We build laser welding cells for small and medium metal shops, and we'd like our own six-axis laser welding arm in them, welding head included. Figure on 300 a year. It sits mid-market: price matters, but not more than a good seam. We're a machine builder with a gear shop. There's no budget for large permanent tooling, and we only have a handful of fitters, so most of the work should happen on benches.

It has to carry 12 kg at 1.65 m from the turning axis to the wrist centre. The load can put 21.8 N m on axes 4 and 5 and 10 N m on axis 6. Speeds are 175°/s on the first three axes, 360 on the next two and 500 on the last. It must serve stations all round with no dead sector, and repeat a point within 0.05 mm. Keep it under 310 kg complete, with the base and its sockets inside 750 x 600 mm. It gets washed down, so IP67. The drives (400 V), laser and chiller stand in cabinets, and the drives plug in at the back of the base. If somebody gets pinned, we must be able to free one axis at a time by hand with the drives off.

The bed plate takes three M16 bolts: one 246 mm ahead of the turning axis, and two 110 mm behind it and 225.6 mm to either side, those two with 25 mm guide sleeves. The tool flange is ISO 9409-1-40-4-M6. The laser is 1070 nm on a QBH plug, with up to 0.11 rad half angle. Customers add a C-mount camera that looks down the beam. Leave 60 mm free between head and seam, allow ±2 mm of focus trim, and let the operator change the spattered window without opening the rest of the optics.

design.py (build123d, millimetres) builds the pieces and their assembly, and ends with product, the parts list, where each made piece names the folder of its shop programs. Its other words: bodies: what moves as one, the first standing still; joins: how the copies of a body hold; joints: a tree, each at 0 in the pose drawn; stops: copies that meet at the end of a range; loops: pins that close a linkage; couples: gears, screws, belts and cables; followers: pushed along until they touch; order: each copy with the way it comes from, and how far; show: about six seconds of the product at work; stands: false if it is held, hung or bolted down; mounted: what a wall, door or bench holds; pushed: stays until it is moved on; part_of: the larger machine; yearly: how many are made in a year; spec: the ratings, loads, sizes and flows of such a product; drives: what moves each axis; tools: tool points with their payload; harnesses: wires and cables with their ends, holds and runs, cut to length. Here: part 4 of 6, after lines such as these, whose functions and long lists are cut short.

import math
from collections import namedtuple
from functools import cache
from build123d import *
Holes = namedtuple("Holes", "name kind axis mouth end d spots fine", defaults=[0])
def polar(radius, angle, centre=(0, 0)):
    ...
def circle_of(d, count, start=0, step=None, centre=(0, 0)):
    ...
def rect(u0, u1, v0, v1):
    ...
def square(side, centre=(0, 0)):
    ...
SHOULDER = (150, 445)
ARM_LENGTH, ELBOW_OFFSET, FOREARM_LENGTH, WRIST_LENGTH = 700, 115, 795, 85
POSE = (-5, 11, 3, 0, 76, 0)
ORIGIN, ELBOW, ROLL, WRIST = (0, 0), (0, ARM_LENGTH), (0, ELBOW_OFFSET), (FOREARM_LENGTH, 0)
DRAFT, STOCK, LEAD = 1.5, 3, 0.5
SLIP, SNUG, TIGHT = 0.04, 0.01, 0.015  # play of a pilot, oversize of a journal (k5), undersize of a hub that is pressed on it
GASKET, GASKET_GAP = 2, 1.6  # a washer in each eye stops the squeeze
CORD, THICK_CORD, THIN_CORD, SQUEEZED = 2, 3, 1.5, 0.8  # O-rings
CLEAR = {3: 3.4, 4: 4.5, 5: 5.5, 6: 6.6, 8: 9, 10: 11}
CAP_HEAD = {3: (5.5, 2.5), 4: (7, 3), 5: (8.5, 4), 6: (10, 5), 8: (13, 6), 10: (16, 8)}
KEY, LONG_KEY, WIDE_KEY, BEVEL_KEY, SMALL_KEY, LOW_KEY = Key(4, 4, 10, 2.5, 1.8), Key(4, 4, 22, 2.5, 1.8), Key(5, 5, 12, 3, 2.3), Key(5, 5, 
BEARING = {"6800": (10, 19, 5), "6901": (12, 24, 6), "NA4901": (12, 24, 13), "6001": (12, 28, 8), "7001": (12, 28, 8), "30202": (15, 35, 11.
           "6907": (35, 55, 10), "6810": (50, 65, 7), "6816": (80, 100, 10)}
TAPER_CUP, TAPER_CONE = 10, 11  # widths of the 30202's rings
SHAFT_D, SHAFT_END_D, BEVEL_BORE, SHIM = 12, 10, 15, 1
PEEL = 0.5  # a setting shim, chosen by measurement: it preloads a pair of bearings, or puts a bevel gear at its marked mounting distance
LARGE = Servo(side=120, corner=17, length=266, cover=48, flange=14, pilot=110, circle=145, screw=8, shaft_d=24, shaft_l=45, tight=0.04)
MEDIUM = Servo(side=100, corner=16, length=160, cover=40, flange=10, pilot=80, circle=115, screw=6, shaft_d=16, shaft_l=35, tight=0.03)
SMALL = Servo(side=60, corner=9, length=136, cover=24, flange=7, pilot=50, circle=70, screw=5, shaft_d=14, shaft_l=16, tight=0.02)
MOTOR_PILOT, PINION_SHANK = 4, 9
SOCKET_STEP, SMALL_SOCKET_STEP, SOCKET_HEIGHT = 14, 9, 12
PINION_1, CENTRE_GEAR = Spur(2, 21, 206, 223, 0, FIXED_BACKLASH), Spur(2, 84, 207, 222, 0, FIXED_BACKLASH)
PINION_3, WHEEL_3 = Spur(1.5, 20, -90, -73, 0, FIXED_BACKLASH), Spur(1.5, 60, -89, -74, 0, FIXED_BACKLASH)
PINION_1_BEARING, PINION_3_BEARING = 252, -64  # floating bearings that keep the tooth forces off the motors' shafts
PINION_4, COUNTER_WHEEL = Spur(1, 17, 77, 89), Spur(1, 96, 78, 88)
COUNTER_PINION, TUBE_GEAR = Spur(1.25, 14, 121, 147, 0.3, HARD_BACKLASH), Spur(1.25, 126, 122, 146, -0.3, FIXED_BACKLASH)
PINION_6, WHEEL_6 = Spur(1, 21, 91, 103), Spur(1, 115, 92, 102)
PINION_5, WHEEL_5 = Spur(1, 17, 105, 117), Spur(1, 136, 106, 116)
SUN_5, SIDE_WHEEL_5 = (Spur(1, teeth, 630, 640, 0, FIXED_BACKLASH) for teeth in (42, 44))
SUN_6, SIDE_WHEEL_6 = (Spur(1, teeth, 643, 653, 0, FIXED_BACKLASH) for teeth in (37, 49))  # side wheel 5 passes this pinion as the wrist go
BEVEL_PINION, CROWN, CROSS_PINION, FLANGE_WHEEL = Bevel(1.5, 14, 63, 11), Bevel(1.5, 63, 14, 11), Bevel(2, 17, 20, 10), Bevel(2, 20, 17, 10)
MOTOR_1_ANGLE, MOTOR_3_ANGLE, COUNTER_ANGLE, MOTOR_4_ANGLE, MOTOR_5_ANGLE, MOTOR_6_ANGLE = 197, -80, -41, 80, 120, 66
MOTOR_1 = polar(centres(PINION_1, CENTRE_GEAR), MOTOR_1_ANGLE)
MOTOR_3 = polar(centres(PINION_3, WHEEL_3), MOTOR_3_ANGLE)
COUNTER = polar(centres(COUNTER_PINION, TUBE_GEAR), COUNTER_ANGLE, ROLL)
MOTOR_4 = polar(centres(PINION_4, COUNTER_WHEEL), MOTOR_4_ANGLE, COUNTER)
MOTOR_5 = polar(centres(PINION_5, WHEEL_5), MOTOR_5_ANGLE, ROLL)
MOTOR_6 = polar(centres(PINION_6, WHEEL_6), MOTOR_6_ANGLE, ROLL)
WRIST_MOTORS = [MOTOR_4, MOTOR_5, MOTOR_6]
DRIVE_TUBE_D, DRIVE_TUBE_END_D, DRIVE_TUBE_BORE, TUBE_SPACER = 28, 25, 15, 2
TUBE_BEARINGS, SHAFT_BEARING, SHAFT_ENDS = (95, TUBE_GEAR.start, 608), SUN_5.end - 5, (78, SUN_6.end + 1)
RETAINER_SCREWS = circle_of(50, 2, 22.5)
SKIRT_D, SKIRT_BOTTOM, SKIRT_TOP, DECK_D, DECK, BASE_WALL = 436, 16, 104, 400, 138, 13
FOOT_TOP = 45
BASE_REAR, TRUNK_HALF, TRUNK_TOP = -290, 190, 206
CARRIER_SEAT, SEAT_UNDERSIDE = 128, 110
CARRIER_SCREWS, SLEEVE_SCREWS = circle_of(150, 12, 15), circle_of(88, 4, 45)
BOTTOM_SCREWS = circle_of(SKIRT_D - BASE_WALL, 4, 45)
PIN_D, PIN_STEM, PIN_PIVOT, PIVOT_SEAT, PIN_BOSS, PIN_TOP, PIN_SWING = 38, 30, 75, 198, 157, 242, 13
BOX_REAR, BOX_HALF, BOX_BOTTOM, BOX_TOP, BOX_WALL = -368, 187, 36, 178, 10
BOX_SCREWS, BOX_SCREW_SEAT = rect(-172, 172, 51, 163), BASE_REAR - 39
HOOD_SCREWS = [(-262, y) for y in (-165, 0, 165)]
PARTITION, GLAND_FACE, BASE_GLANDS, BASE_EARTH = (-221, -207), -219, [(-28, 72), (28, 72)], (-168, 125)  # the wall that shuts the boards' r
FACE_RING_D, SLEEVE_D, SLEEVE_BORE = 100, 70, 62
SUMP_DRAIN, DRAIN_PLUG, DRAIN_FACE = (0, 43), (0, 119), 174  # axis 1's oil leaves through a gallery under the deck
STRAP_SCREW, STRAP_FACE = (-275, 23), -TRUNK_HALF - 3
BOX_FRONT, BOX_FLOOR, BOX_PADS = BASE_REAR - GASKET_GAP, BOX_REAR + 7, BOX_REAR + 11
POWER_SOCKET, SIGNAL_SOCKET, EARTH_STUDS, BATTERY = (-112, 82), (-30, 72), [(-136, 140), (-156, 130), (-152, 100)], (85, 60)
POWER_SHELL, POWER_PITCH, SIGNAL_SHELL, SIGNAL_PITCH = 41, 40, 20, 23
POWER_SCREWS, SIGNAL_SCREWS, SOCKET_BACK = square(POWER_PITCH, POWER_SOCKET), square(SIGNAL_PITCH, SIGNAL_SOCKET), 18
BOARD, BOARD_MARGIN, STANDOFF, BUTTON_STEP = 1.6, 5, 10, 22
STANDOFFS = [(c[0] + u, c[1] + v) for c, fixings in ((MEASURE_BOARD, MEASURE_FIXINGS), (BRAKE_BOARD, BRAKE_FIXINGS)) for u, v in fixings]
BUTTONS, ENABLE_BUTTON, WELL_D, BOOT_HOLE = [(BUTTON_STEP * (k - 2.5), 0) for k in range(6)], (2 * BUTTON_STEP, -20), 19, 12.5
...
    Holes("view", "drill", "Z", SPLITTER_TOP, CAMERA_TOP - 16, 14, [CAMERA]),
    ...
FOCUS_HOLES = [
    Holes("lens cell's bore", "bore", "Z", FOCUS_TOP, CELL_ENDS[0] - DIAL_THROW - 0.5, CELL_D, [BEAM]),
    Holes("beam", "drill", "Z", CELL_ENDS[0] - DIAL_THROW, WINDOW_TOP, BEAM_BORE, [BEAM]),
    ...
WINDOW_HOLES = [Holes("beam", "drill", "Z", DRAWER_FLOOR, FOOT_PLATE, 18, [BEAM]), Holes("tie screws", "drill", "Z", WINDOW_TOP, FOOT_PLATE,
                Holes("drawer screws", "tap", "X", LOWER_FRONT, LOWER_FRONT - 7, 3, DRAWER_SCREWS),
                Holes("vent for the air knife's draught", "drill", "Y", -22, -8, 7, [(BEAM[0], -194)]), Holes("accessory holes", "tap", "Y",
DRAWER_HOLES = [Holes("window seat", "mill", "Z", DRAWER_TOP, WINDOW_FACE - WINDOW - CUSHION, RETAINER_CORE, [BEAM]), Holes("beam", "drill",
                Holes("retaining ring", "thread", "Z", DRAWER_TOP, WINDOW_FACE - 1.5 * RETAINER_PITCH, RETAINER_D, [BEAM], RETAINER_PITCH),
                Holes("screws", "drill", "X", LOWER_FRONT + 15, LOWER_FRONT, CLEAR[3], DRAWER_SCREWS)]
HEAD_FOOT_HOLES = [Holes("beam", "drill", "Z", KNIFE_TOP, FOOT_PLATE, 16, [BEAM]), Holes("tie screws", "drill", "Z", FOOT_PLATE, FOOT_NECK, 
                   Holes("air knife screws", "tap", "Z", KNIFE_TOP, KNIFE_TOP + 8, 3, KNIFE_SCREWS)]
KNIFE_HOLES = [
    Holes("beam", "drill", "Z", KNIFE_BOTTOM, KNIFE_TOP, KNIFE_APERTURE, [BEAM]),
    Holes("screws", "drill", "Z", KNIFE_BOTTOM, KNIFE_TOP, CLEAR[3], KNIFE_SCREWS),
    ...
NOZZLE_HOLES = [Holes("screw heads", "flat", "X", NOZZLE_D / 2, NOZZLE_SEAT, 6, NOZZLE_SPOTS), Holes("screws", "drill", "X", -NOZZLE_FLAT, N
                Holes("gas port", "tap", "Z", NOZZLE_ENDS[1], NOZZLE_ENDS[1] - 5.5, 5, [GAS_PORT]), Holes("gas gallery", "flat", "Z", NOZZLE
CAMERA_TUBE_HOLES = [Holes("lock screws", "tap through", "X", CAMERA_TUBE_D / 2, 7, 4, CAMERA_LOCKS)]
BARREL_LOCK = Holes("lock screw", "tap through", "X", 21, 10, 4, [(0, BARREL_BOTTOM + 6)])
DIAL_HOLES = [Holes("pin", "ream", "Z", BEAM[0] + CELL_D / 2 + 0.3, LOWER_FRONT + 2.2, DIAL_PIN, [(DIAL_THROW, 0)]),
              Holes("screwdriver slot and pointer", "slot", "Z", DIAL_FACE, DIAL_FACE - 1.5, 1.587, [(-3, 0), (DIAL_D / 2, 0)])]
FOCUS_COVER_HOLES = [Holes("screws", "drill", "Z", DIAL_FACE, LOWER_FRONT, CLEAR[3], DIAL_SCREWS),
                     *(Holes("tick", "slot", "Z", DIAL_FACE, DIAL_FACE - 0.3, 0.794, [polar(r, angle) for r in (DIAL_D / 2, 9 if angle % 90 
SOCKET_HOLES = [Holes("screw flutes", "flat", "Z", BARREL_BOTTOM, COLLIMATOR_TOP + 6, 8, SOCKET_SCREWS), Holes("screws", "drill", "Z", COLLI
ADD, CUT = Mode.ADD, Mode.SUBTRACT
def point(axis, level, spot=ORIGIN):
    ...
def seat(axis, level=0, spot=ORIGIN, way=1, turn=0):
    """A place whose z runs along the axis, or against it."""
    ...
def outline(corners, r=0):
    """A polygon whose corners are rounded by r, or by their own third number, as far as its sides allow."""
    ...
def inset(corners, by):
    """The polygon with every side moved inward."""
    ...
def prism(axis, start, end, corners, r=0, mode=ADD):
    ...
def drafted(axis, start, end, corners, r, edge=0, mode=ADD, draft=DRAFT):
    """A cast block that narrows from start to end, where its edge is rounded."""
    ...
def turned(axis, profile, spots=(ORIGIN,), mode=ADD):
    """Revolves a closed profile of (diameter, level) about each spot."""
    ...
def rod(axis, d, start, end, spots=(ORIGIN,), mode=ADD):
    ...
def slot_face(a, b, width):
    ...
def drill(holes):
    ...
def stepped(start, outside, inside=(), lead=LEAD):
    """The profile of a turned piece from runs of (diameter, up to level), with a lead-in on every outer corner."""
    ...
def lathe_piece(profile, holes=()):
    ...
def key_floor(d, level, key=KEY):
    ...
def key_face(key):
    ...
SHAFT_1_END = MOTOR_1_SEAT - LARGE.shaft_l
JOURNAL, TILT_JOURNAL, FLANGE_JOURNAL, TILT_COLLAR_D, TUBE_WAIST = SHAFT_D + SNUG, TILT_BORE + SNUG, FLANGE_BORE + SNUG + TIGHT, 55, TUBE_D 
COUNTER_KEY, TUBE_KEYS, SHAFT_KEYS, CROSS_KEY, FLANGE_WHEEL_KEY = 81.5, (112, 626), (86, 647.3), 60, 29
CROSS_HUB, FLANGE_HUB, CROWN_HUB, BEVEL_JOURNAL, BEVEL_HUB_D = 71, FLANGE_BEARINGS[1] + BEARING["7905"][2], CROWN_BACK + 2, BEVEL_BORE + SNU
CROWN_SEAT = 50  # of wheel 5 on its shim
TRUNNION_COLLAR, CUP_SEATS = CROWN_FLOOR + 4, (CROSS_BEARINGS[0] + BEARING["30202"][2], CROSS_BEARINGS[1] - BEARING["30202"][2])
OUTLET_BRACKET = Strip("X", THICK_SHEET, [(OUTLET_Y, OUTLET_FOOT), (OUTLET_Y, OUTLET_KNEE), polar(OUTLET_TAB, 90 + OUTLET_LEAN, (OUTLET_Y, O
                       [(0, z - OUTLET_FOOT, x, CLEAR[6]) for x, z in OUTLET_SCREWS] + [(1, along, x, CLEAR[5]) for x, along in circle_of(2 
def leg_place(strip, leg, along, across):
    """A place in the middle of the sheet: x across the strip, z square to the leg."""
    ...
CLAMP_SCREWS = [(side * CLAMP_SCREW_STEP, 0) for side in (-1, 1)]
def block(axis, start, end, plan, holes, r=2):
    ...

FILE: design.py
def make_splitter_block():
    return block("Z", FOCUS_TOP, SPLITTER_TOP, SPLITTER_PLAN, SPLITTER_HOLES, 1)


def make_splitter_plate():
    with BuildPart() as part:
        rod("Y", SPLITTER_SEAT_D - SLIP, -SPLITTER_HALF, SPLIT_TIP, [MIRROR_CENTRE])  # carries the beam splitter
        add(Rot(FOLD_ANGLE, 0, 0) * prism("Z", SPLIT_SLOPE - 50, SPLIT_SLOPE, square(100, SPLIT_CENTRE), mode=Mode.PRIVATE), mode=CUT)
        prism("Y", -30, -SPLITTER_HALF, SPLITTER_PLATE_PLAN, 3)
        drill(SPLITTER_PLATE_HOLES)
        with Locations(Rot(FOLD_ANGLE, 0, 0)):
            drill(SPLIT_HOLES)
    return part.part


def make_cooler():
    return block("Y", -41.5, -30, COOLER_PLAN, COOLER_HOLES)


def make_camera_elbow():
    with BuildPart() as part:
        prism("X", 99, 137, CAMERA_ELBOW_PLAN)
        add(Rot(FOLD_ANGLE, 0, 0) * prism("Z", FOLD_FACE - 50, FOLD_FACE, square(150, FOLD_CENTRE), mode=Mode.PRIVATE), mode=CUT)
        prism("X", 99, 137, CAMERA_GAP, mode=CUT)
        drill(CAMERA_ELBOW_HOLES)
        with Locations(Rot(FOLD_ANGLE, 0, 0)):
            drill(FOLD_HOLES)
    return part.part


def make_mirror_plate():
    with BuildPart() as part:
        prism("Z", FOLD_BACK, FOLD_FACE - FOLD_GAP, MIRROR_PLATE_PLAN, 3)
        rod("Z", MIRROR_SEAT_D, FOLD_FACE - FOLD_GAP, FOLD_FACE + 2, [FOLD_CENTRE])
        drill(FOLD_PLATE_HOLES)
    return part.part


def make_camera_block():
    with BuildPart() as part:
        prism("Z", SPLITTER_TOP, CAMERA_PLINTH, CAMERA_PLINTH_PLAN, 2)
        prism("Z", CAMERA_PLINTH, CAMERA_TOP, CAMERA_BLOCK_PLAN, 2)
        prism("Y", CAMERA_GROOVE_FLOOR, CAMERA_GROOVE_FLOOR + 10, CAMERA_GROOVE, mode=CUT)
        drill(CAMERA_BLOCK_HOLES)
    return part.part


def make_focus_block():
    with BuildPart() as part:
        prism("Z", WINDOW_TOP, FOCUS_NECK, LOWER_PLAN, 2)
        prism("Z", FOCUS_NECK, FOCUS_TOP, inset(LOWER_PLAN, 2), 8)
        prism("Y", -25, 25, [(LOWER_FRONT - DRAWER_LEAD, WINDOW_TOP), (LOWER_FRONT, WINDOW_TOP), (LOWER_FRONT, WINDOW_TOP + DRAWER_LEAD)], mode=CUT)
        drill(FOCUS_HOLES)
    return part.part


def make_window_block():
    with BuildPart() as part:
        prism("Z", FOOT_PLATE, WINDOW_TOP, LOWER_PLAN, 2)
        prism("Z", DRAWER_FLOOR, WINDOW_TOP, DRAWER_SLOT, 3.5, CUT)
        for notch in WAIST_NOTCHES:
            prism("Z", FOOT_PLATE, WAIST_TOP, notch, 3.5, CUT)
        drill(WINDOW_HOLES)
    return part.part


def make_window_drawer():
    with BuildPart() as part:
        prism("X", DRAWER_BACK, LOWER_FRONT, DRAWER_TRAY, 1.5)
        prism("X", LOWER_FRONT, LOWER_FRONT + 15, DRAWER_FRONT, 1.5)
        drill(DRAWER_HOLES)
    return part.part


def make_head_foot():
    with BuildPart() as part:
        prism("Z", FOOT_NECK, FOOT_PLATE, LOWER_PLAN, 2)
        prism("Z", KNIFE_TOP, FOOT_NECK, square(28, BEAM), 5)
        drill(HEAD_FOOT_HOLES)
    return part.part


def make_air_knife():
    with BuildPart() as part:
        prism("X", KNIFE_BACK, KNIFE_EAR, KNIFE_BODY, 1)
        prism("X", KNIFE_EAR, KNIFE_FRONT, KNIFE_PLAN, 1)
        prism("X", KNIFE_BACK, KNIFE_FRONT, KNIFE_LIP, mode=CUT)
        drill(KNIFE_HOLES)
        prism("Z", KNIFE_BOTTOM, CHANNEL_ROOF, KNIFE_CHANNEL, CHANNEL_CORNER, CUT)
        extrude(Pos(0, 0, AIR_PORT[1]) * slot_face(*SLIT_PATH, SLIT_SAW), SLIT / 2, both=True, mode=CUT)
    return part.part


NOZZLE = stepped(NOZZLE_ENDS[0], [(NOZZLE_D, NOZZLE_ENDS[1])], lead=1)


def make_gas_nozzle():
    with BuildPart() as part:
        turned("Z", NOZZLE)
        prism("X", -NOZZLE_D, -NOZZLE_FLAT, square(60), mode=CUT)
        drill(NOZZLE_HOLES)
        with Locations(GAS_AIM):
            drill([GAS_OUTLETS])
    return part.part


def optic_spigot(shoulder, way):
    """The runs of a male optics thread with its relief, on the side of the shoulder that way points to."""
    relief, end = shoulder + way * OPTIC_RELIEF, shoulder + way * OPTIC_SPIGOT
    return [(OPTIC_NECK, relief), (OPTIC_THREAD, end)] if way > 0 else [(OPTIC_THREAD, relief), (OPTIC_NECK, shoulder)]


SOCKET_FLANGE = stepped(COLLIMATOR_LENS + LENS / 2, [(LENS_D, COLLIMATOR_TOP), (44, COLLIMATOR_TOP + 6), (40, BARREL_BOTTOM), *optic_spigot(BARREL_BOTTOM, 1)], [(BEAM_BORE + 1, BARREL_BOTTOM - 6), (17, BARREL_BOTTOM + OPTIC_SPIGOT)], 0.6)
FIBRE_BARREL = stepped(BARREL_BOTTOM, [(42, BARREL_TOP)], [(OPTIC_THREAD, BARREL_BOTTOM + 12), (OPTIC_THREAD - OPTIC_PITCH, BARREL_TOP - 12), (OPTIC_THREAD, BARREL_TOP)], 0.6)
CAMERA_RING = stepped(CAMERA_TOP - OPTIC_SPIGOT, [*optic_spigot(CAMERA_TOP, -1), (41, CAMERA_TUBE_BOTTOM)], [(15, CAMERA_TUBE_BOTTOM - 16), (OPTIC_THREAD - OPTIC_PITCH, CAMERA_TUBE_BOTTOM - 12), (OPTIC_THREAD, CAMERA_TUBE_BOTTOM)], 0.6)
# The user adds a C-mount camera, and the lens that the three set screws lock
C_MOUNT_NECK, C_MOUNT_TOP = C_MOUNT - 1.4, CAMERA_TUBE_TOP + C_MOUNT_SPIGOT
CAMERA_TUBE = stepped(CAMERA_TUBE_BOTTOM - OPTIC_SPIGOT, [*optic_spigot(CAMERA_TUBE_BOTTOM, -1), (37, 14), (CAMERA_TUBE_D, CAMERA_TUBE_TOP - 4), (33, CAMERA_TUBE_TOP),
                                                          (C_MOUNT_NECK, CAMERA_TUBE_TOP + C_MOUNT_RELIEF), (C_MOUNT, C_MOUNT_TOP)], [(16, C_MOUNT_TOP)], 0.6)
DIAL_BRAKE, CELL_RING = LOWER_FRONT + DIAL_COLLAR[1] + CUSHION, FOCUS_LENS + LENS / 2
FOCUS_COVER_PROFILE = stepped(LOWER_FRONT, [(32, DIAL_FACE)], [(DIAL_COLLAR[0] + 0.2, DIAL_BRAKE), (DIAL_D + 0.2, DIAL_FACE)], 0.3)
FOCUS_DIAL = stepped(DIAL_HOLES[0].mouth, [(DIAL_D - SLIP, LOWER_FRONT), (DIAL_COLLAR[0], LOWER_FRONT + DIAL_COLLAR[1]), (DIAL_D - SLIP, DIAL_FACE)], lead=0.3)
LENS_CELL = stepped(CELL_ENDS[0], [(CELL_D - SLIP, CELL_ENDS[1])], [(BEAM_BORE + 1, FOCUS_LENS - LENS / 2 - CUSHION), (GLASS_SEAT, CELL_RING - 2.7), (RETAINER_CORE, CELL_ENDS[1])], 0.3)
CELL_THREAD = Holes("retaining ring", "thread", "Z", CELL_ENDS[1], CELL_RING - 1.5 * RETAINER_PITCH, RETAINER_D, [ORIGIN], RETAINER_PITCH)
CELL_GROOVE = (FOCUS_COVER[1] - DIAL_PIN / 2 - SLIP, FOCUS_COVER[1] + DIAL_PIN / 2)


def make_socket_flange():
    return lathe_piece(SOCKET_FLANGE, SOCKET_HOLES)


def make_fibre_barrel():
    return lathe_piece(FIBRE_BARREL, [BARREL_LOCK])


def make_camera_ring():
    return lathe_piece(CAMERA_RING)


def make_camera_tube():
    return lathe_piece(CAMERA_TUBE, CAMERA_TUBE_HOLES)


def make_focus_cover():
    return lathe_piece(FOCUS_COVER_PROFILE, FOCUS_COVER_HOLES)


def make_focus_dial():
    return lathe_piece(FOCUS_DIAL, DIAL_HOLES)


def make_lens_cell():
    with BuildPart() as part:
        turned("Z", LENS_CELL)
        turned("Z", rect(CELL_GROOVE_D, CELL_D, *CELL_GROOVE), mode=CUT)
        drill([CELL_THREAD])
    return part.part


# ======== Bought units
def ring(bore, d, start, end):
    return lathe_piece([(bore, start), (d, start), (d, end), (bore, end)])


FlatRing = namedtuple("FlatRing", "bore d thick sold_as")
FLAT_RINGS = {
    "Washer M4": FlatRing(4.3, 9, 0.8, "ISO7089 M4"),
    "Washer M5": FlatRing(5.3, 10, 1, "ISO7089 M5"),
    "Washer M6": FlatRing(6.4, 12, GASKET_GAP, "ISO7089 M6"),
    "End washer": FlatRing(4.3, 16, 1.2, "penny washer 4.3 x 16 x 1.2"),
    "Pad washer": FlatRing(6.4, 18, 1.6, "large washer ISO 7093, 6.4 x 18 x 1.6"),
    "Flange washer": FlatRing(6.6, 22, 2, "extra large washer ISO 7094, 6.6 x 22 x 2"),
    "Buffer spacer": FlatRing(4.3, 6, BUFFER_FOOT - 1, "spacer sleeve 4.3 x 6 x 7"),
    "Pad spacer": FlatRing(6.3, 10, PAD_SPACER, "spacer sleeve 6.3 x 10 x 5"),
    "Shim 12": FlatRing(12.1, 18, SHIM, "shim ring DIN 988 12 x 18 x 1"),
    "Spacer ring 10": FlatRing(10.1, 14, SHIM, "spacer ring 10 x 14 x 1"),
    "Spacer ring 12": FlatRing(12.1, 17, HUB_SPACER, "spacer ring 12 x 17 x 3"),
    "Spacer ring 25": FlatRing(25.1, 31, TUBE_SPACER, "spacer ring 25 x 31 x 2"),
    **{f"Setting shim {bore}": FlatRing(bore + 0.1, d - 0.2, PEEL, f"ground shim ring {bore} x {d} x 0.5, from a set in steps of 0.01") for bore, d in ((12, 18), (15, 21), (37, 42), (45, 55))},
    "Shim 50": FlatRing(50.1, TILT_COLLAR_D, PEEL, "laminated shim ring 50 x 55 x 0.5"),
    "Shim 80": FlatRing(80.1, 87, PEEL, "laminated shim ring 80 x 87 x 0.5"),
}


def make_o_ring(bore, cord):
    with BuildPart() as part:
        Torus((bore + cord) / 2, cord / 2)
    return part.part


def servo_plan(motor):
    half, flat = motor.side / 2, motor.side / 2 - motor.corner
    return [(flat, -half), (half, -flat), (half, flat), (flat, half), (-flat, half), (-half, flat), (-half, -flat), (-flat, -half)]


def servo_levels(motor):
    """Front and back of the winding, back of the brake, and the seam of the end cover."""
    seam = motor.cover - motor.length
    return -motor.flange - 6, round(0.72 * seam), seam + 6, seam


def make_servo_housing(motor):
    front, _, back, seam = servo_levels(motor)
    screws = circle_of(motor.circle, 4, 45)
    with BuildPart() as part:
        prism("Z", seam, -motor.flange, servo_plan(motor), 3)
        rod("Z", CAP_HEAD[motor.screw][0] + 1.5, seam, -motor.flange, screws, CUT)
        if motor is LARGE:
            with PolarLocations(motor.side / 2, 4), Locations((0, 0, (seam - motor.flange) / 2)), GridLocations(1, 8, 1, 9):
                Box(3, 3, -seam - motor.flange, mode=CUT)
        prism("Z", -motor.flange, 0, square(motor.side), 4)
        turned("Z", stepped(-2, [(motor.pilot - SLIP, MOTOR_PILOT)]))
        rod("Z", CLEAR[motor.screw], -motor.flange, 0, screws, CUT)
        rod("Z", 0.85 * motor.side, back, front, mode=CUT)
        rod("Z", motor.shaft_d + 1.06, seam, MOTOR_PILOT, mode=CUT)
    return part.part


def servo_socket(motor, side):
    """Mouth and way out of the power socket (side 1) or the resolver socket (side -1)."""
    step = -SMALL_SOCKET_STEP if motor.side == SMALL.side else SOCKET_STEP
    return seat("X", motor.side / 2 + SOCKET_HEIGHT, (side * step, motor.cover / 2 - motor.length))


def make_servo_cover(motor):
    seam = motor.cover - motor.length
    with BuildPart() as part:
        drafted("Z", seam, -motor.length, servo_plan(motor), 3, 2, draft=1)
        rod("Z", CAP_HEAD[motor.screw][0] + 1.5, -motor.length, seam, circle_of(motor.circle, 4, 45), CUT)
        if motor.side > SMALL.side:  # the seam of the lid
            lid = 6 - motor.length
            add(prism("Z", lid, lid + 1, square(motor.side), mode=Mode.PRIVATE) - prism("Z", lid, lid + 1, inset(servo_plan(motor), 1.5), 3, Mode.PRIVATE), mode=CUT)
        rod("Z", 0.8 * motor.side, 4 - motor.length, seam, mode=CUT)
        for side in (-1, 1):
            with Locations(servo_socket(motor, side)):
                if motor.side == SMALL.side:
                    Box(15.5 + 2.5 * side, 11, SOCKET_HEIGHT + 4, align=(Align.CENTER, Align.CENTER, Align.MAX))
                else:
                    Cylinder(8.5, SOCKET_HEIGHT + 2, align=(Align.CENTER, Align.CENTER, Align.MAX))
    return part.part


def make_servo_stator(motor):
    front, middle, *_ = servo_levels(motor)
    return ring(0.5 * motor.side, 0.85 * motor.side, middle, front - 2)


def make_servo_brake(motor):
    _, middle, back, _ = servo_levels(motor)
    return ring(motor.shaft_d + 4, 0.75 * motor.side, back, middle - 8)


def make_servo_resolver(motor):
    seam = motor.cover - motor.length
    return ring(motor.shaft_d + 2, 0.45 * motor.side + 10, seam - 14, seam)


def make_servo_rotor(motor):
    front, middle, _, seam = servo_levels(motor)
    shaft = motor.shaft_d + 1
    with BuildPart() as part:
        turned("Z", stepped(seam - 14, [(shaft, middle - 7.8), (0.7 * motor.side, middle - 4), (shaft, middle), (0.5 * motor.side - 1.5, front - 0.2), (shaft, MOTOR_PILOT), (motor.shaft_d, motor.shaft_l)]))
        drill(rotor_holes(motor))
    return part.part


def rotor_holes(motor):
    if motor.side == SMALL.side:
        return [Holes("pinion seat", "bore", "Z", motor.shaft_l, -1, PINION_SHANK, [ORIGIN])]
    return [Holes("pinion screw", "tap", "Z", motor.shaft_l, motor.shaft_l - 18, motor.screw, [ORIGIN])]


# A reducer is three rings; its discs, cranks, main bearings and lip seal stay undrawn
CARRIER_1_HOLES = [Holes("base screws", "tap", "Z", CARRIER_SEAT, CARRIER_SEAT + 21, 10, CARRIER_SCREWS)]
INPUT_1_HOLES = [Holes("gear screws", "tap", "Z", CENTRE_GEAR.start + 3, CENTRE_GEAR.start - 9, 5, INPUT_1_SCREWS)]
OUTPUT_2_HOLES = [Holes("arm screws", "tap", "Y", ARM_FACE_2 - ARM_PILOT, ARM_FACE_2 + 15, 8, OUTPUT_2_SCREWS)]
OUTPUT_3_HOLES = [Holes("arm screws", "tap", "Y", ARM_FACE_3 - ARM_PILOT, ARM_FACE_3 + 10, 8, OUTPUT_3_SCREWS)]
INPUT_3_HOLES = [Holes("wheel screws", "tap", "Z", WHEEL_3.start + 3, WHEEL_3.start - 8, 5, INPUT_3_SCREWS)]


def make_reducer_1_case():
    profile = stepped(134, [(CASE_1_D, CASE_1_FLANGE), (NECK_D - 4, NECK_BOTTOM), (CASE_1_D - SLIP, 200)], [(176.1, 146), (200.1, 188), (176.1, 200)])
    return lathe_piece(profile, [Holes("screws", "drill", "Z", CASE_1_FLANGE, NECK_BOTTOM, CLEAR[8], CASE_1_SCREWS)])


def make_reducer_1_carrier():
    return lathe_piece(stepped(CARRIER_SEAT, [(176 - SLIP, 146.05), (200, 187.95), (176, 200)], [(98.1, 160), (108.1, 180), (98.1, 200)]), CARRIER_1_HOLES)


def make_reducer_1_input():
    top = CENTRE_GEAR.start + 3
    return lathe_piece(stepped(145, [(98, 160.05), (108, 179.95), (98 - SLIP, top)], [(76, top)]), INPUT_1_HOLES)


def make_reducer_2_case():
    with BuildPart() as part:
        turned("Y", stepped(CASE_2_FACE, [(CASE_2_D, DRUM_FACE), (CASE_2_PILOT - SLIP, -52)], [(OUTPUT_2_D + 0.06, -108), (190.1, -80), (160.1, -52)]))
        rod("Y", 14, CASE_2_FACE, CASE_2_FACE + 8, CASE_2_SCREWS, CUT)
        rod("Y", CLEAR[8], CASE_2_FACE, DRUM_FACE, CASE_2_SCREWS, CUT)
    return part.part


def make_reducer_2_output():
    with BuildPart() as part:
        turned("Y", stepped(ARM_FACE_2 - ARM_PILOT, [(OUTPUT_2_D - SLIP, -107.95), (190, -80.05), (160, -52)]))
        rod("Y", 38.1, -112, -52, mode=CUT)
        drill(OUTPUT_2_HOLES)
    return part.part


def make_reducer_2_input():
    end = MOTOR_2_SEAT - LARGE.shaft_l
    return lathe_piece(stepped(-110, [(38, 0)], [(15, end - 16), (CLEAR[8], end), (LARGE.shaft_d - LARGE.tight, 0)]))


def make_reducer_3_case():
    with BuildPart() as part:
        turned("Y", stepped(-152, [(143, CASE_3_FACE), (HUB_D - 1, HUB_FACE), (CASE_3_PILOT - SLIP, -96)], [(OUTPUT_3_D + 0.06, -142), (134.1, -126), (116.1, -96)]))
        rod("Y", CLEAR[6], CASE_3_FACE, HUB_FACE, CASE_3_SCREWS, CUT)
    return part.part


def make_reducer_3_output():
    with BuildPart() as part:
        turned("Y", stepped(ARM_FACE_3 - ARM_PILOT, [(OUTPUT_3_D - SLIP, -141.95), (134, -126.05), (116, -96)]))
        turned("Y", [(0, -140), (42.1, -140), (42.1, -120), (34.06, -120), (34.06, -96), (0, -96)], mode=CUT)
        drill(OUTPUT_3_HOLES)
    return part.part


def make_reducer_3_input():
    return lathe_piece(stepped(-139.95, [(42, -120.05), (34 - SLIP, WHEEL_3.start + 3)]), INPUT_3_HOLES)


def make_bearing(size, outer):
    """An angular contact bearing has its outer ring's back on z = 0."""
    bore, d, width = BEARING[size]
    back, face = (bore + (0.32 + lean * size.startswith("7")) * (d - bore) for lean in (-0.06, 0.06))
    if outer and size.startswith("NA"):
        return lathe_piece([(back + 0.06, 0.3), (d - 4.5, 0.3), (d - 4.5, 0), (d, 0, 0.3), (d, width, 0.3), (d - 4.5, width), (d - 4.5, width - 0.3), (back + 0.06, width - 0.3)])
    if outer:
        return lathe_piece([(back + 0.06 + 0.3 * (face - back) / width, 0.3), (d - 3, 0.3), (d - 3, 0), (d, 0), (d, width), (d - 3, width), (d - 3, width - 0.3), (face + 0.06, width - 0.3)])
    return lathe_piece([(bore, 0), (back, 0), (face, width), (bore, width)])


def make_taper_bearing(outer):
    """The cup's back lies on z = 0; the rollers and their cage are drawn as one with the cone"""
    bore, d, width = BEARING["30202"]
    if outer:
        return lathe_piece([(27, 0), (d, 0, 0.6), (d, TAPER_CUP), (31.7, TAPER_CUP)])
    return lathe_piece([(bore, width - TAPER_CONE), (20, width - TAPER_CONE), (20, 2), (27.9, 2), (31.2, 9), (24, 10), (24, width), (bore, width, 0.6)])


def make_seal(shaft, d, width, dust_lip=False):
    """A lip seal; its open side faces +z."""
    r, room = shaft / 2, (d - shaft) / 2
    case = [(0.93, 0), (1, 0.1), (1, 0.9), (0.93, 1), (0.76, 1), (0.72, 0.95), (0.72, 0.28)]
    lip = [(0.3, 0.28), (0.25, 0.42), (0.3, 0.56), (0.3, 0.76), (0.36, 0.8), (0.36, 0.88), (0.3, 0.95), (0.23, 0.95), (0, 0.72), (0.205, 0.28), *[(0, 0.1), (0.05, 0.05), (0.21, 0.1)] * dust_lip, (0.22, 0)]
    with BuildPart() as part:
        with BuildSketch(Plane.XZ):
            with BuildLine():
                Polyline(*[(r + a * room, b * width) for a, b in case], *[(r + a * width, b * width) for a, b in lip], close=True)
            make_face()
            with Locations((r + 0.34 * width, 0.66 * width)):
                Circle(0.07 * width)  # garter spring
        revolve(axis=Axis.Z)
    return part.part

def make_circlip():
    with BuildPart() as part:
        with BuildSketch():
            Circle(CIRCLIP_D / 2)
            with Locations((0, -0.6)):
                Circle(12.4, mode=CUT)
            add(outline([polar(CIRCLIP_D / 2 - CIRCLIP_LUG + 0.3, a) for a in (232, 256, 284, 308)] + [polar(CIRCLIP_D, a) for a in (308, 232)], 0.6))
            Circle(CIRCLIP_D / 2, mode=Mode.INTERSECT)
            Rectangle(5.4, CIRCLIP_D, align=(Align.CENTER, Align.MAX), mode=CUT)
            with Locations(polar(12, 247), polar(12, 293)):
                Circle(1, mode=CUT)
        extrude(amount=CIRCLIP)
    return part.part


def make_key(key):
    with BuildPart() as part:
        extrude(key_face(key), key.height, dir=(0, 0, 1))
        chamfer(part.edges().group_by(Axis.Z)[0] + part.edges().group_by(Axis.Z)[-1], 0.2)
    return part.part


def hexagon(across):
    return circle_of(across / math.cos(math.radians(30)), 6)


def make_screw(d, length, button=False):
    """ISO 4762, or with a button head ISO 7380."""
    head, key = CAP_HEAD[d]
    crown = [(1.8 * d, 0), (1.8 * d, 0.1 * d), (1.5 * d, 0.36 * d), (0.85 * d, 0.55 * d)] if button else [(head, 0), (head, 0.9 * d), (head - 0.2 * d, d)]
    top = crown[-1][1]
    with BuildPart() as part:
        turned("Z", [(0, -length), (d - 1, -length), (d, 0.5 - length), (d, 0), *crown, (0, top)])
        prism("Z", 0.4 * top, top, hexagon(key - button * (1 if d > 4 else 0.5)), mode=CUT)
    return part.part


def make_set_screw():
    """ISO 4026 M4 x 8."""
    with BuildPart() as part:
        turned("Z", stepped(-8, [(4, 0)]))
        prism("Z", -2, 0, hexagon(2), mode=CUT)
    return part.part


def make_nut():
    """ISO 7040 M5, with a nylon insert."""
    with BuildPart() as part:
        prism("Z", 0, 4.7, hexagon(8))
        turned("Z", [(0, 4.7), (7.5, 4.7), (6.4, 6.2), (0, 6.2)])
        rod("Z", 5, 0, 6.2, mode=CUT)
    return part.part


def make_floor_bolt():
    with BuildPart() as part:
        rod("Z", 16, 1 - FOOT_TOP, 0)  # M16 x 70; the 26 mm that go into the bed plate are left off
        rod("Z", 30, 0, 3)
        prism("Z", 3, 13, hexagon(24))
    return part.part


def make_oil_plug():
    with BuildPart() as part:
        turned("Z", stepped(-8, [(10, 0), (14, 3)]))
        prism("Z", -2, 3, hexagon(5), mode=CUT)
    return part.part


def make_buffer(size):
    d, height, stud, length = size
    return lathe_piece([(0, -length), (stud - 1, -length), (stud, LEAD - length), (stud, 0), (d, 0), (d, height, 2), (0, height)])


def make_throat_bush():
    """It keeps the cables off a mouth of the steel sleeve"""
    return lathe_piece([(SLEEVE_BORE - 1, -20), (SLEEVE_BORE, -18), (SLEEVE_BORE, 0), (SLEEVE_D - 1, 0), (SLEEVE_D - 1, 6, 1.5), (55, 6, 5), (55, -14), (SLEEVE_BORE - 3, -20)])


def make_dowel(d, length):
    return lathe_piece(stepped(0, [(d, length)], lead=0.4))


STANDOFF_HOLES = [Holes("screw", "tap", "Z", STANDOFF, STANDOFF - 6, 3, [ORIGIN])]


def make_standoff():
    with BuildPart() as part:
        prism("Z", 0, STANDOFF, hexagon(5.5))
        rod("Z", 3, -6, 0)
        drill(STANDOFF_HOLES)
    return part.part


def make_panel_socket(d, flange, pitch, screw, height):
    with BuildPart() as part:
        prism("Z", 0, 3, square(flange), 3)
        turned("Z", [(0, -SOCKET_BACK), (d - 0.5, -SOCKET_BACK), (d - 0.5, height), (d - 4, height), (d - 4, 6), (0, 6)])
        rod("Z", CLEAR[screw], 0, 3, square(pitch), CUT)
    return part.part


def make_battery():
    with BuildPart() as part:
        prism("Z", 0, 22, rect(-50, 50, -11, 11), 4)
        prism("Z", 0, 3, rect(-61, 61, -6, 6), 3)
        rod("Z", CLEAR[3], 0, 3, [(y - BATTERY[0], 0) for y, _ in BATTERY_SCREWS], CUT)
    return part.part


def make_gland(gland, bore, spots=(ORIGIN,)):
    """Closed round its cables. Its two halves and the slit insert are drawn as one, and in the base the insert's holes, one to a cable, as one bore"""
    nut_top = gland.height - 5
    with BuildPart() as part:
        turned("Z", [(0, -gland.length), (gland.thread - 1, -gland.length), (gland.thread, LEAD - gland.length), (gland.thread, gland.height, 3.5), (0, gland.height)])
        for level in (0, nut_top - gland.flats):
            prism("Z", level, level + gland.flats, hexagon(gland.across), 2)
        rod("Z", bore, -gland.length, gland.height, spots, CUT)
    return part.part


def make_button_boot():
    barb, plunger = WELL_FLOOR - BOX_PADS - 0.2, WELL_FLOOR - BOX_PADS - STANDOFF + 5.5
    return lathe_piece([(9, barb - 1.8), (12, barb - 1.8), (14, barb), (BOOT_HOLE, barb), (BOOT_HOLE, 0), (15, 0), (14, 2), (0, 3), (0, plunger), (4, plunger), (4, 1), (9, 1)])


def make_beam_splitter():
    with BuildPart() as part:
        with BuildSketch():
            Ellipse(SPLIT_SIZE[0] / 2, SPLIT_SIZE[1] / 2)
        extrude(amount=WINDOW)
    return part.part


def make_fibre_socket():
    """QBH receptacle with its turning lock ring."""
    return lathe_piece(stepped(BARREL_TOP - OPTIC_SPIGOT, [(OPTIC_THREAD, BARREL_TOP), (42, 70), (28, 76), (32, 85)], [(16, 85)], 0.8))


def make_cap(bore, d, start, end, floor):
    return lathe_piece([(bore, start), (d, start), (d, end, 2), (0, end), (0, floor), (bore, floor)])


HOSE_D, FITTING_BORE, ELBOW_HEIGHT = 4, 2.5, 12


def make_air_fitting():
    with BuildPart() as part:
        turned("Z", stepped(-4, [(5, 0), (9.8, 14.5), (6, 15.5), (9, 16.7)], lead=0.3))
        prism("Z", 0, 4, hexagon(10))
        rod("Z", FITTING_BORE, -4, 3, mode=CUT)
        rod("Z", HOSE_D, 3, 17, mode=CUT)
    return part.part


def make_water_fitting():
    """A swivel elbow; its mouth faces -y."""
    mouth = [(0, ELBOW_HEIGHT)]
    with BuildPart() as part:
        turned("Z", stepped(-4, [(5, 0), (7.5, ELBOW_HEIGHT)], lead=0.3))
        prism("Z", 0, 4, hexagon(8))
        turned("Y", stepped(-18.5, [(9, -17.3), (6, -16.3), (10.5, 5)], lead=0.3), mouth)
        rod("Z", FITTING_BORE, -4, ELBOW_HEIGHT, mode=CUT)
        rod("Y", HOSE_D, -19, 2, mouth, CUT)
    return part.part


def make_water_plug():
    with BuildPart() as part:
        turned("Z", stepped(-4, [(5, 0), (8, 3)], lead=0.3))
        prism("Z", 0, 3, hexagon(2.5), mode=CUT)
    return part.part


def make_retaining_ring():
    with BuildPart() as part:
        turned("Z", rect(22.9, RETAINER_D, 0, RETAINER))
        prism("Z", RETAINER - 1, RETAINER, rect(-12.5, 12.5, -0.4, 0.4), mode=CUT)
    return part.part


def make_tie_mount():
    length, width, height = TIE_MOUNT
    with BuildPart() as part:
        prism("Z", 0, height, rect(-length / 2, length / 2, -width / 2, width / 2), 2)
        prism("X", -length, length, rect(-2.6, 2.6, height - 3.5, height - 1.5), mode=CUT)
        rod("Z", 9, TIE_MOUNT_FLOOR, height, mode=CUT)
        rod("Z", CLEAR[4], 0, TIE_MOUNT_FLOOR, mode=CUT)
    return part.part


def make_hose_mount():
    with BuildPart() as part:
        prism("Z", 0, 2, rect(-5, 5, -5, 9), 1.5)
        prism("Z", 2, 5, rect(-5, 5, 4, 9), 1.5)
        prism("X", -5, 5, rect(5, 8, 2, 3.6), mode=CUT)
        rod("Z", CLEAR[3], 0, 2, mode=CUT)
    return part.part


# ======== Places
BASE, FLIP = Location(), Rot(180, 0, 0)
FRAME = Rot(0, 0, POSE[0])
ARM = FRAME * Pos(point("Y", 0, SHOULDER)) * Rot(0, POSE[1], 0)
HOUSE = ARM * Pos(0, 0, ARM_LENGTH) * Rot(0, POSE[2], 0)
FORE = HOUSE * Pos(0, 0, ELBOW_OFFSET) * Rot(POSE[3], 0, 0)
TILT = FORE * Pos(FOREARM_LENGTH, 0, 0) * Rot(0, POSE[4], 0)
FLANGE = TILT * seat("X", turn=POSE[5])
HEAD = TILT * Rot(POSE[5], 0, 0) * Pos(WRIST_LENGTH, 0, 0) * Rot(0, -90, 0)
COOLERS = [HEAD, HEAD * Pos(0, 8, -COOLER_DROP)]
SET_SCREWS = [HEAD * Pos(BEAM) * seat("X", OPTIC_THREAD / 2 + 8, *BARREL_LOCK.spots)] + [HEAD * Pos(CAMERA) * seat("X", CAMERA_TUBE_D / 2 + 1.5, p) for p in CAMERA_LOCKS]
OPTICS, DIAL = HEAD * Pos(BEAM), HEAD * seat("X", 0, FOCUS_COVER)
FOLD = HEAD * Rot(FOLD_ANGLE, 0, 0)
GAS = HEAD * seat("Y", 0, GAS_AXIS)
DRUM = FRAME * Pos(point("Y", 0, SHOULDER))
ARM_TOP = ARM * Pos(0, 0, ARM_LENGTH)


def meshed(turn, driver, follower, toward):
    """The turn at which a spur gear meshes with a driver that stands at turn."""
    return toward + 180 + 180 / follower.teeth - (turn - toward) * driver.teeth / follower.teeth


BEVEL_RATIO, CROSS_TURN = CROWN.teeth / CROWN.mate, 180 / CROSS_PINION.teeth
SIDE_TURNS = (-BEVEL_RATIO * POSE[4], BEVEL_RATIO * (POSE[4] + CROSS_TURN))
COUNTER_TURN = meshed(0, TUBE_GEAR, COUNTER_PINION, COUNTER_ANGLE)
TURN_5, TURN_6 = meshed(SIDE_TURNS[0], SIDE_WHEEL_5, SUN_5, 0), meshed(SIDE_TURNS[1], SIDE_WHEEL_6, SUN_6, 180)
INPUT_1 = FRAME
SPIN_1 = FRAME * seat("Z", 0, MOTOR_1, turn=meshed(0, CENTRE_GEAR, PINION_1, MOTOR_1_ANGLE))
SPIN_2 = DRUM * seat("Y")
INPUT_3 = HOUSE * seat("Y")
SPIN_3 = HOUSE * seat("Y", 0, MOTOR_3, turn=meshed(0, WHEEL_3, PINION_3, -MOTOR_3_ANGLE))
COUNTER_SPIN = HOUSE * seat("X", 0, COUNTER, turn=COUNTER_TURN)
SPIN_4 = HOUSE * seat("X", 0, MOTOR_4, turn=meshed(COUNTER_TURN, COUNTER_WHEEL, PINION_4, MOTOR_4_ANGLE))
SPIN_5 = HOUSE * seat("X", 0, MOTOR_5, turn=meshed(TURN_5, WHEEL_5, PINION_5, MOTOR_5_ANGLE))
SPIN_6 = HOUSE * seat("X", 0, MOTOR_6, turn=meshed(TURN_6, WHEEL_6, PINION_6, MOTOR_6_ANGLE))
LINE_4, LINE_5, LINE_6 = (FORE * seat("X", turn=turn) for turn in (0, TURN_5, TURN_6))
SIDES = [FORE * seat("X", 0, spot, turn=turn) for spot, turn in zip(SIDE_SHAFTS, SIDE_TURNS)]
CROSS, CROWN_5 = TILT * seat("Y", turn=CROSS_TURN), TILT * seat("Y", way=-1)
CHEEKS = [FORE * seat("Y", 0, WRIST, way) for way in (-1, 1)]
LARGE_MOTORS = [FRAME * seat("Z", MOTOR_1_SEAT, MOTOR_1, -1, -90), FRAME * seat("Y", MOTOR_2_SEAT, SHOULDER, -1, 180)]
MEDIUM_MOTORS = [HOUSE * seat("Y", 0, MOTOR_3, -1)]
*SMALL_MOTORS, LIGHT_MOTOR = WRIST_MOTOR_SEATS = [HOUSE * seat("X", BULKHEAD[0], spot, turn=-90) for spot in WRIST_MOTORS]
ELBOW_GLANDS = [HOUSE * seat("X", DUCT_FRONT, spot) for spot in DUCT_HOLES]
CLAMP_PLATES = [ARM * seat("Y", CLAMP_PAD, spot, -1, turn - tilt) for spot, tilt, turn in zip(ARM_CLAMPS, CLAMP_TILTS, (0, 180))]
CLAMPS = [place * Pos(0, 0, CLAMP_SIZE[2]) for place in (
    FRAME * leg_place(OUTLET_BRACKET, 1, *OUTLET_CLAMP[::-1]) * Rot(180, 0, 0) * Pos(0, 0, THICK_SHEET / 2) * Rot(0, 0, OUTLET_SKEW),
    *(ARM * seat("Y", CLAMP_PAD - PLATE, spot, -1, -tilt) for spot, tilt in zip(ARM_CLAMPS, CLAMP_TILTS)),
    HOUSE * seat("X", BRACKET_X, BRACKET_CLAMP, -1, 90 + BRACKET_TILT))]


def at(place, level):
    return place * Pos(0, 0, level)


# Each of these hubs is pressed onto its shaft, over a key
Keyed = namedtuple("Keyed", "piece body shaft places")
KEY_SIZES = {"Key": KEY, "Long key": LONG_KEY, "Wide key": WIDE_KEY, "Bevel key": BEVEL_KEY, "Small key": SMALL_KEY, "Low key": LOW_KEY}
KEYS = {hub: Keyed(piece, body, shaft, [line * key_floor(d, level, KEY_SIZES[piece])]) for hub, piece, body, shaft, line, d, level in (
    ("Counter wheel", "Key", "countershaft", "Countershaft-1", COUNTER_SPIN, SHAFT_D, COUNTER_KEY),
    ("Wheel 5", "Low key", "drive tube", "Drive tube-1", LINE_5, DRIVE_TUBE_END_D, TUBE_KEYS[0]),
    ("Centre pinion 5", "Low key", "drive tube", "Drive tube-1", LINE_5, DRIVE_TUBE_END_D, TUBE_KEYS[1]),
    ("Wheel 6", "Small key", "drive shaft", "Drive shaft-1", LINE_6, SHAFT_END_D, SHAFT_KEYS[0]),
    ("Centre pinion 6", "Small key", "drive shaft", "Drive shaft-1", LINE_6, SHAFT_END_D, SHAFT_KEYS[1]),
    ("Side wheel 5", "Long key", "pinion shaft 5", "Pinion shaft-1", SIDES[0], SHAFT_D, SIDE_KEY),
    ("Side wheel 6", "Long key", "pinion shaft 6", "Pinion shaft-2", SIDES[1], SHAFT_D, SIDE_KEY),
    ("Bevel wheel 6", "Bevel key", "cross shaft", "Cross shaft-1", CROSS, BEVEL_BORE, CROSS_KEY),
    ("Flange bevel", "Bevel key", "flange", "Flange shaft-1", FLANGE, BEVEL_BORE, FLANGE_WHEEL_KEY),
    ("Tool flange", "Wide key", "flange", "Flange shaft-1", FLANGE, FLANGE_BORE, FLANGE_KEY))}
# place, then body and copy for the inner and for the outer ring
BEARINGS = {
    "6800": [(at(LINE_6, SHAFT_BEARING), "drive shaft", "Drive shaft-1", "drive tube", "Drive tube-1")],
    "6901": [(at(COUNTER_SPIN, BULKHEAD[1] - 6), "countershaft", "Countershaft-1", "elbow", "Elbow housing-1"), (at(COUNTER_SPIN, HOUSE_FRONT), "countershaft", "Countershaft-1", "elbow", "Nose-1")],
    **{size: [(at(SIDES[k], level), f"pinion shaft {k + 5}", f"Pinion shaft-{k + 1}", "forearm", "Wrist fork-1") for k in (0, 1)] for size, level in (("NA4901", SIDE_FRONT_BEARING), ("6001", SIDE_REAR_BEARING))},
    "30202": [(place, "cross shaft", "Cross shaft-1", "wrist", "Trunnion-1") for place in (at(CROSS, CUP_SEATS[0]) * FLIP, at(CROSS, CUP_SEATS[1]))],
    **{size: [(place, "flange", "Flange shaft-1", "wrist", "Tilt housing-1")] for size, place in (("7001", at(FLANGE, FLANGE_BEARINGS[0])), ("7905", at(FLANGE, FLANGE_HUB) * FLIP))},
    "6805": [*((at(LINE_5, level), "drive tube", "Drive tube-1", body, host) for level, body, host in zip(TUBE_BEARINGS, ("drive shaft", "forearm", "forearm"), ("Wheel 6-1", "Tube gear-1", "Forearm-1"))),
             (at(SPIN_3, PINION_3_BEARING), "rotor 3", "Pinion 3-1", "elbow", "Elbow housing-1")],
    "6907": [(at(SPIN_1, PINION_1_BEARING), "rotor 1", "Pinion 1-1", "frame", "Turning frame-1")],
    "6810": [(at(cheek, CROWN_FLOOR - 7), "wrist", journal, "forearm", "Wrist fork-1") for cheek, journal in zip(CHEEKS, ("Wheel trunnion-1", "Trunnion-1"))],
    "6816": [(at(LINE_4, level), "forearm", "Roll tube-1", "elbow", "Nose-1") for level in (HOUSE_FRONT, TUBE_SHOULDER - 10)],
}
PAD = ARM * seat("X", PAD_SEAT, PAD_SPOT)
ARM_SADDLE = ARM * seat("Y", ARM_TIE_FACE, ARM_TIE, -1, -ARM_TIE_LEAN)
SHOULDER_BUFFER_SEATS, ELBOW_BUFFER_SEATS = ([ARM * face for face in faces] for faces in (SHOULDER_BUFFER_FACES, STOP_FACES))
HUB_ENDS = {f"pinion shaft {k + 5}": at(side, SIDE_WHEEL_5.start) * FLIP for k, side in enumerate(SIDES)}
BEVEL_ENDS = {"cross shaft": at(CROSS, CROSS_HUB), "flange": at(FLANGE, FLANGE_BACK + 1)}

# Small bought parts; each comes from the side that its place's z points to
Fittings = namedtuple("Fittings", "piece body places")


def squeezed(d, body, *faces, cord=CORD):
    return Fittings(f"O-ring {d}x{cord}", body, [at(face, -SQUEEZED * cord / 2) for face in faces])


FITTINGS = {
    "carrier": squeezed(FACE_RING_D, "base", seat("Z", CARRIER_SEAT)),
    "sleeve": squeezed(SLEEVE_D, "base", seat("Z", SEAT_UNDERSIDE, way=-1)),
    "power socket": squeezed(POWER_SHELL, "base", seat("X", BOX_REAR, POWER_SOCKET, -1)),
    "signal socket": squeezed(SIGNAL_SHELL, "base", seat("X", BOX_REAR, SIGNAL_SOCKET, -1)),
    "case 1": squeezed(CASE_1_D, "frame", at(FRAME, NECK_BOTTOM) * FLIP, cord=THICK_CORD),
    "case 2": squeezed(CASE_2_PILOT, "frame", DRUM * seat("Y", DRUM_FACE, way=-1)),
    "case 3": squeezed(CASE_3_PILOT, "elbow", HOUSE * seat("Y", HUB_FACE, way=-1)),
    **{f"motor {k + 1}": squeezed(LARGE.pilot, "frame", place * FLIP) for k, place in enumerate(LARGE_MOTORS)},
    "motor 3": squeezed(MEDIUM.pilot, "elbow", MEDIUM_MOTORS[0] * FLIP),
    **{f"motor {k + 4}": squeezed(SMALL.pilot, "elbow", place * FLIP) for k, place in enumerate(WRIST_MOTOR_SEATS)},
    "tube flange": squeezed(FACE_RING_D, "forearm", at(LINE_4, TUBE_FLANGE[1]) * FLIP),
    **{role: squeezed(d, body, at(OPTICS, level), cord=THIN_CORD) for role, d, body, level in (
        ("collimator", CUSHION_D, "flange", COLLIMATOR_LENS - LENS / 2), ("focus", CUSHION_D, "lens cell", FOCUS_LENS - LENS / 2),
        ("window", CUSHION_D, "flange", WINDOW_FACE - WINDOW), ("drawer", 23, "flange", WINDOW_TOP))},
    "dial": squeezed(DIAL_D, "flange", at(DIAL, DIAL_BRAKE), cord=THIN_CORD),
    "mirror": squeezed(CUSHION_D, "flange", FOLD * seat("Z", FOLD_FACE - FOLD_GAP, FOLD_CENTRE, -1), cord=THIN_CORD),
    "lens ring": Fittings("Retaining ring", "lens cell", [at(OPTICS, CELL_RING)]),
    "window ring": Fittings("Retaining ring", "flange", [at(OPTICS, WINDOW_FACE)]),
    "oil 1": Fittings("Oil plug", "frame", [FRAME * seat("Y", NECK_PLUG_FACE, NECK_PLUG, -1), *(FRAME * seat("Y", PEDESTAL_FACE, spot) for spot in PEDESTAL_PLUGS)]),
    "drain 1": Fittings("Oil plug", "base", [seat("Y", DRAIN_FACE, DRAIN_PLUG)]),
    "oil 2": Fittings("Oil plug", "frame", [FRAME * seat("Y", MOTOR_2_SEAT, spot) for spot in DRUM_PLUGS]),
    "oil 3": Fittings("Oil plug", "elbow", [HOUSE * seat("X", side * HUB_PLUG_FACE, HUB_PLUG, side) for side in (-1, 1)]),
    "oil 4": Fittings("Oil plug", "elbow", [HOUSE * seat("X", NOSE_PLUG_FACE, NOSE_PLUG), HOUSE * seat("X", NOSE_DRAIN_FACE, NOSE_DRAIN)]),
    "oil 5": Fittings("Oil plug", "forearm", [FORE * seat("Z", WRIST_DRAIN_FACE, WRIST_DRAIN, -1)]),
    "oil 6": Fittings("Oil plug", "wrist", [TILT * seat("Z", TILT_PLUG_FACE, TILT_PLUG)]),
    "countershaft": Fittings("Shim 12", "countershaft", [at(COUNTER_SPIN, BULKHEAD[1] + SHIM) * FLIP]),
    "wheel 6": Fittings("Spacer ring 25", "drive tube", [at(LINE_5, WHEEL_6.end + TUBE_SPACER) * FLIP]),
    "wheel 5": Fittings("Spacer ring 25", "drive tube", [at(LINE_5, TUBE_GEAR.start) * FLIP]),
    "centre pinion 5": Fittings("Spacer ring 25", "drive tube", [at(LINE_5, TUBE_BEARINGS[2] + 7)]),
    "centre pinion 6": Fittings("Spacer ring 10", "drive shaft", [at(LINE_6, SUN_5.end)]),
    "retainers": Fittings("End washer", "forearm", [FORE * seat("X", TUBE_GEAR.start, spot, -1) for spot in RETAINER_SCREWS]),
    **{f"side wheel {k + 5}": Fittings("Spacer ring 12", f"pinion shaft {k + 5}", [at(side, SIDE_REAR_BEARING) * FLIP]) for k, side in enumerate(SIDES)},
    **{f"bevel pinion {k + 5}": Fittings("Setting shim 12", f"pinion shaft {k + 5}", [at(side, SIDE_REAR_BEARING + 8 + PEEL) * FLIP]) for k, side in enumerate(SIDES)},
    **{role: Fittings("Setting shim 15", "cross shaft", [at(CROSS, level)])
       for role, level in (("cross pinion", CROSS_BEARINGS[0] - PEEL), ("cross bearings", CROSS_BEARINGS[1] - TAPER_CONE - PEEL), ("bevel wheel 6", CROSS_BEARINGS[1]))},
    "flange bevel": Fittings("Setting shim 15", "flange", [at(FLANGE, FLANGE_SHOULDER) * FLIP]),
    "bevel wheel 5": Fittings("Setting shim 45", "wrist", [at(CROWN_5, CROWN_SEAT - PEEL)]),
    "seal ring": Fittings("Setting shim 37", "wrist", [at(FLANGE, FLANGE_HUB)]),
    "wrist covers": squeezed(COVER_SPIGOT_D, "forearm", *(at(cheek, FORK_FACE) for cheek in CHEEKS), cord=THIN_CORD),
    **{role: Fittings("Shim 50", "wrist", [at(cheek, CROWN_FLOOR + PEEL) * FLIP]) for role, cheek in zip(("wheel trunnion", "trunnion"), CHEEKS)},
    "tube gear": Fittings("Shim 80", "forearm", [at(LINE_4, HOUSE_FRONT) * FLIP]),
    **{body: Fittings("End washer", body, [place]) for body, place in HUB_ENDS.items()},
    **{body: Fittings("Flange washer", body, [place]) for body, place in BEVEL_ENDS.items()},
    "pad spacer": Fittings("Pad spacer", "lower arm", [PAD]),
    "pad washer": Fittings("Pad washer", "lower arm", [at(PAD, PAD_SPACER)]),
    **{f"buffer {part} {k}": Fittings(piece, "lower arm", [place * seat("Z", level, spot) for spot in BUFFER_SCREWS])
       for k, place in enumerate(ELBOW_BUFFER_SEATS, 1) for part, piece, level in (("spacers", "Buffer spacer", 0), ("washers", "Washer M4", FLAT_RINGS["Buffer spacer"].thick))},
    "box": Fittings("Washer M6", "base", [seat("X", BASE_REAR, spot, -1) for spot in BOX_SCREWS]),
    "cover": Fittings("Washer M6", "elbow", [HOUSE * seat("X", HOUSE_REAR, spot, -1) for spot in COVER_SCREWS]),
    **{f"clamp {k + 1}": Fittings("Washer M5", body, [CLAMPS[k] * seat("Z", CLAMP_SIZE[2], spot) for spot in CLAMP_SCREWS]) for k, body in enumerate(("frame", "lower arm", "lower arm", "elbow"))},
    **{f"nuts {k + 1}": Fittings("Nut M5", body, [CLAMPS[k] * seat("Z", CLAMP_SIZE[2] + FLAT_RINGS["Washer M5"].thick, spot) for spot in CLAMP_SCREWS]) for k, body in ((0, "frame"), (3, "elbow"))},
    "lock nuts": Fittings("Nut M5", "elbow", [HOUSE * seat("Z", STUD_FACE, spot) for spot in TOP_STUDS]),
}

# The level is that of the face under the heads, and way is where the heads point
Screws = namedtuple("Screws", "piece body place axis level way spots")
SCREWS = {
    "carrier": Screws("Screw M10x35", "base", BASE, "Z", SEAT_UNDERSIDE, -1, CARRIER_SCREWS),
    "sleeve": Screws("Screw M5x16", "base", BASE, "Z", SEAT_UNDERSIDE - 8, -1, SLEEVE_SCREWS),
    "bottom plate": Screws("Screw M5x8", "base", BASE, "Z", SKIRT_BOTTOM - THICK_SHEET, -1, BOTTOM_SCREWS),
    "frame tie bar": Screws("Screw M5x12", "frame", FRAME, "Z", NECK_TOP + THICK_SHEET, 1, FRAME_BAR_SCREWS),
    "stop pin": Screws("Button screw M10x50", "base", BASE, "X", PIVOT_SEAT, 1, [(0, PIN_PIVOT)]),
    "box": Screws("Screw M6x50", "base", BASE, "X", BOX_SCREW_SEAT, -1, BOX_SCREWS),
    "hood": Screws("Screw M6x12", "base", BASE, "Z", TRUNK_TOP + THICK_SHEET, 1, HOOD_SCREWS),
    "power socket": Screws("Screw M4x8", "base", BASE, "X", BOX_REAR - 3, -1, POWER_SCREWS),
    "signal socket": Screws("Screw M3x8", "base", BASE, "X", BOX_REAR - 3, -1, SIGNAL_SCREWS),
    "earth": Screws("Button screw M4x6", "base", BASE, "X", BOX_PADS + 1, 1, EARTH_STUDS),
    "base earth": Screws("Button screw M4x6", "base", BASE, "X", BASE_REAR - 1, -1, [BASE_EARTH]),
    "earth strap": Screws("Screw M6x12", "base", BASE, "Y", STRAP_FACE, -1, [STRAP_SCREW]),
    "battery": Screws("Screw M3x8", "base", BASE, "X", BOX_PADS + 3, 1, BATTERY_SCREWS),
    "boards": Screws("Screw M3x6", "base", BASE, "X", BOX_PADS + STANDOFF + BOARD, 1, STANDOFFS),
    "case 1": Screws("Screw M8x25", "frame", FRAME, "Z", CASE_1_FLANGE, -1, CASE_1_SCREWS),
    "centre gear": Screws("Screw M5x16", "input 1", INPUT_1, "Z", CENTRE_GEAR.end - 5, 1, INPUT_1_SCREWS),
    "pinion 1": Screws("Screw M8x30", "rotor 1", SPIN_1, "Z", SHAFT_1_END - 16, -1, [ORIGIN]),
    "input 2": Screws("Screw M8x30", "rotor 2", SPIN_2, "Z", MOTOR_2_SEAT - LARGE.shaft_l - 16, -1, [ORIGIN]),
    **{f"motor {k + 1}": Screws("Screw M8x30", "frame", place, "Z", -LARGE.flange, -1, circle_of(LARGE.circle, 4, 45)) for k, place in enumerate(LARGE_MOTORS)},
    "case 2": Screws("Screw M8x55", "frame", DRUM, "Y", CASE_2_FACE + 8, -1, CASE_2_SCREWS),
    "outlet": Screws("Screw M6x12", "frame", FRAME, "Y", OUTLET_FACE - THICK_SHEET, -1, OUTLET_SCREWS),

    "output 2": Screws("Screw M8x35", "lower arm", ARM, "Y", ARM_SEAT_2, -1, OUTPUT_2_SCREWS),
    "output 3": Screws("Screw M8x35", "lower arm", ARM_TOP, "Y", ARM_SEAT_3, -1, OUTPUT_3_SCREWS),
    "clamp plates": Screws("Screw M6x16", "lower arm", ARM, "Y", CLAMP_PAD - PLATE, -1, ARM_PLATE_SCREWS),
    "pad": Screws("Button screw M6x16", "lower arm", PAD, "Z", PAD_SPACER + FLAT_RINGS["Pad washer"].thick, 1, [ORIGIN]),
    "elbow stop": Screws("Screw M10x40", "lower arm", ARM, "Y", STOP_SCREW_SEAT, 1, STOP_SCREWS),
    **{f"buffer {k}": Screws("Screw M4x16", "lower arm", place, "Z", FLAT_RINGS["Buffer spacer"].thick + FLAT_RINGS["Washer M4"].thick, 1, BUFFER_SCREWS) for k, place in enumerate(ELBOW_BUFFER_SEATS, 1)},
    "tie mount": Screws("Button screw M4x8", "lower arm", ARM_SADDLE, "Z", TIE_MOUNT_FLOOR, 1, [ORIGIN]),
    "arm earth": Screws("Button screw M4x6", "lower arm", ARM, "Y", ARM_EARTH_FACE - 1, -1, [ARM_EARTH]),
    "arm boss": Screws("Screw M8x10", "lower arm", ARM, "Y", ARM_BOSS_TOP, -1, ARM_BOSSES[:1]),
    **{f"clamp {k + 1}": Screws("Button screw M5x35", "lower arm", CLAMPS[k], "Z", CLAMP_SIZE[2] + FLAT_RINGS["Washer M5"].thick, 1, CLAMP_SCREWS) for k in (1, 2)},
    **{f"clamp {k + 1}": Screws("Button screw M5x40", body, CLAMPS[k], "Z", -CLAMP_SIZE[2] - THICK_SHEET, -1, CLAMP_SCREWS) for k, body in ((0, "frame"), (3, "elbow"))},
    "case 3": Screws("Screw M6x30", "elbow", HOUSE, "Y", CASE_3_FACE, -1, CASE_3_SCREWS),
    "wheel 3": Screws("Screw M5x20", "input 3", INPUT_3, "Z", WHEEL_3.end, 1, INPUT_3_SCREWS),
    "pinion 3": Screws("Screw M6x20", "rotor 3", SPIN_3, "Z", -MEDIUM.shaft_l - 10, -1, [ORIGIN]),
    "motor 3": Screws("Screw M6x20", "elbow", MEDIUM_MOTORS[0], "Z", -MEDIUM.flange, -1, circle_of(MEDIUM.circle, 4, 45)),
    **{f"motor {k + 4}": Screws("Screw M5x16", "elbow", place, "Z", -SMALL.flange, -1, circle_of(SMALL.circle, 4, 45)) for k, place in enumerate(WRIST_MOTOR_SEATS)},
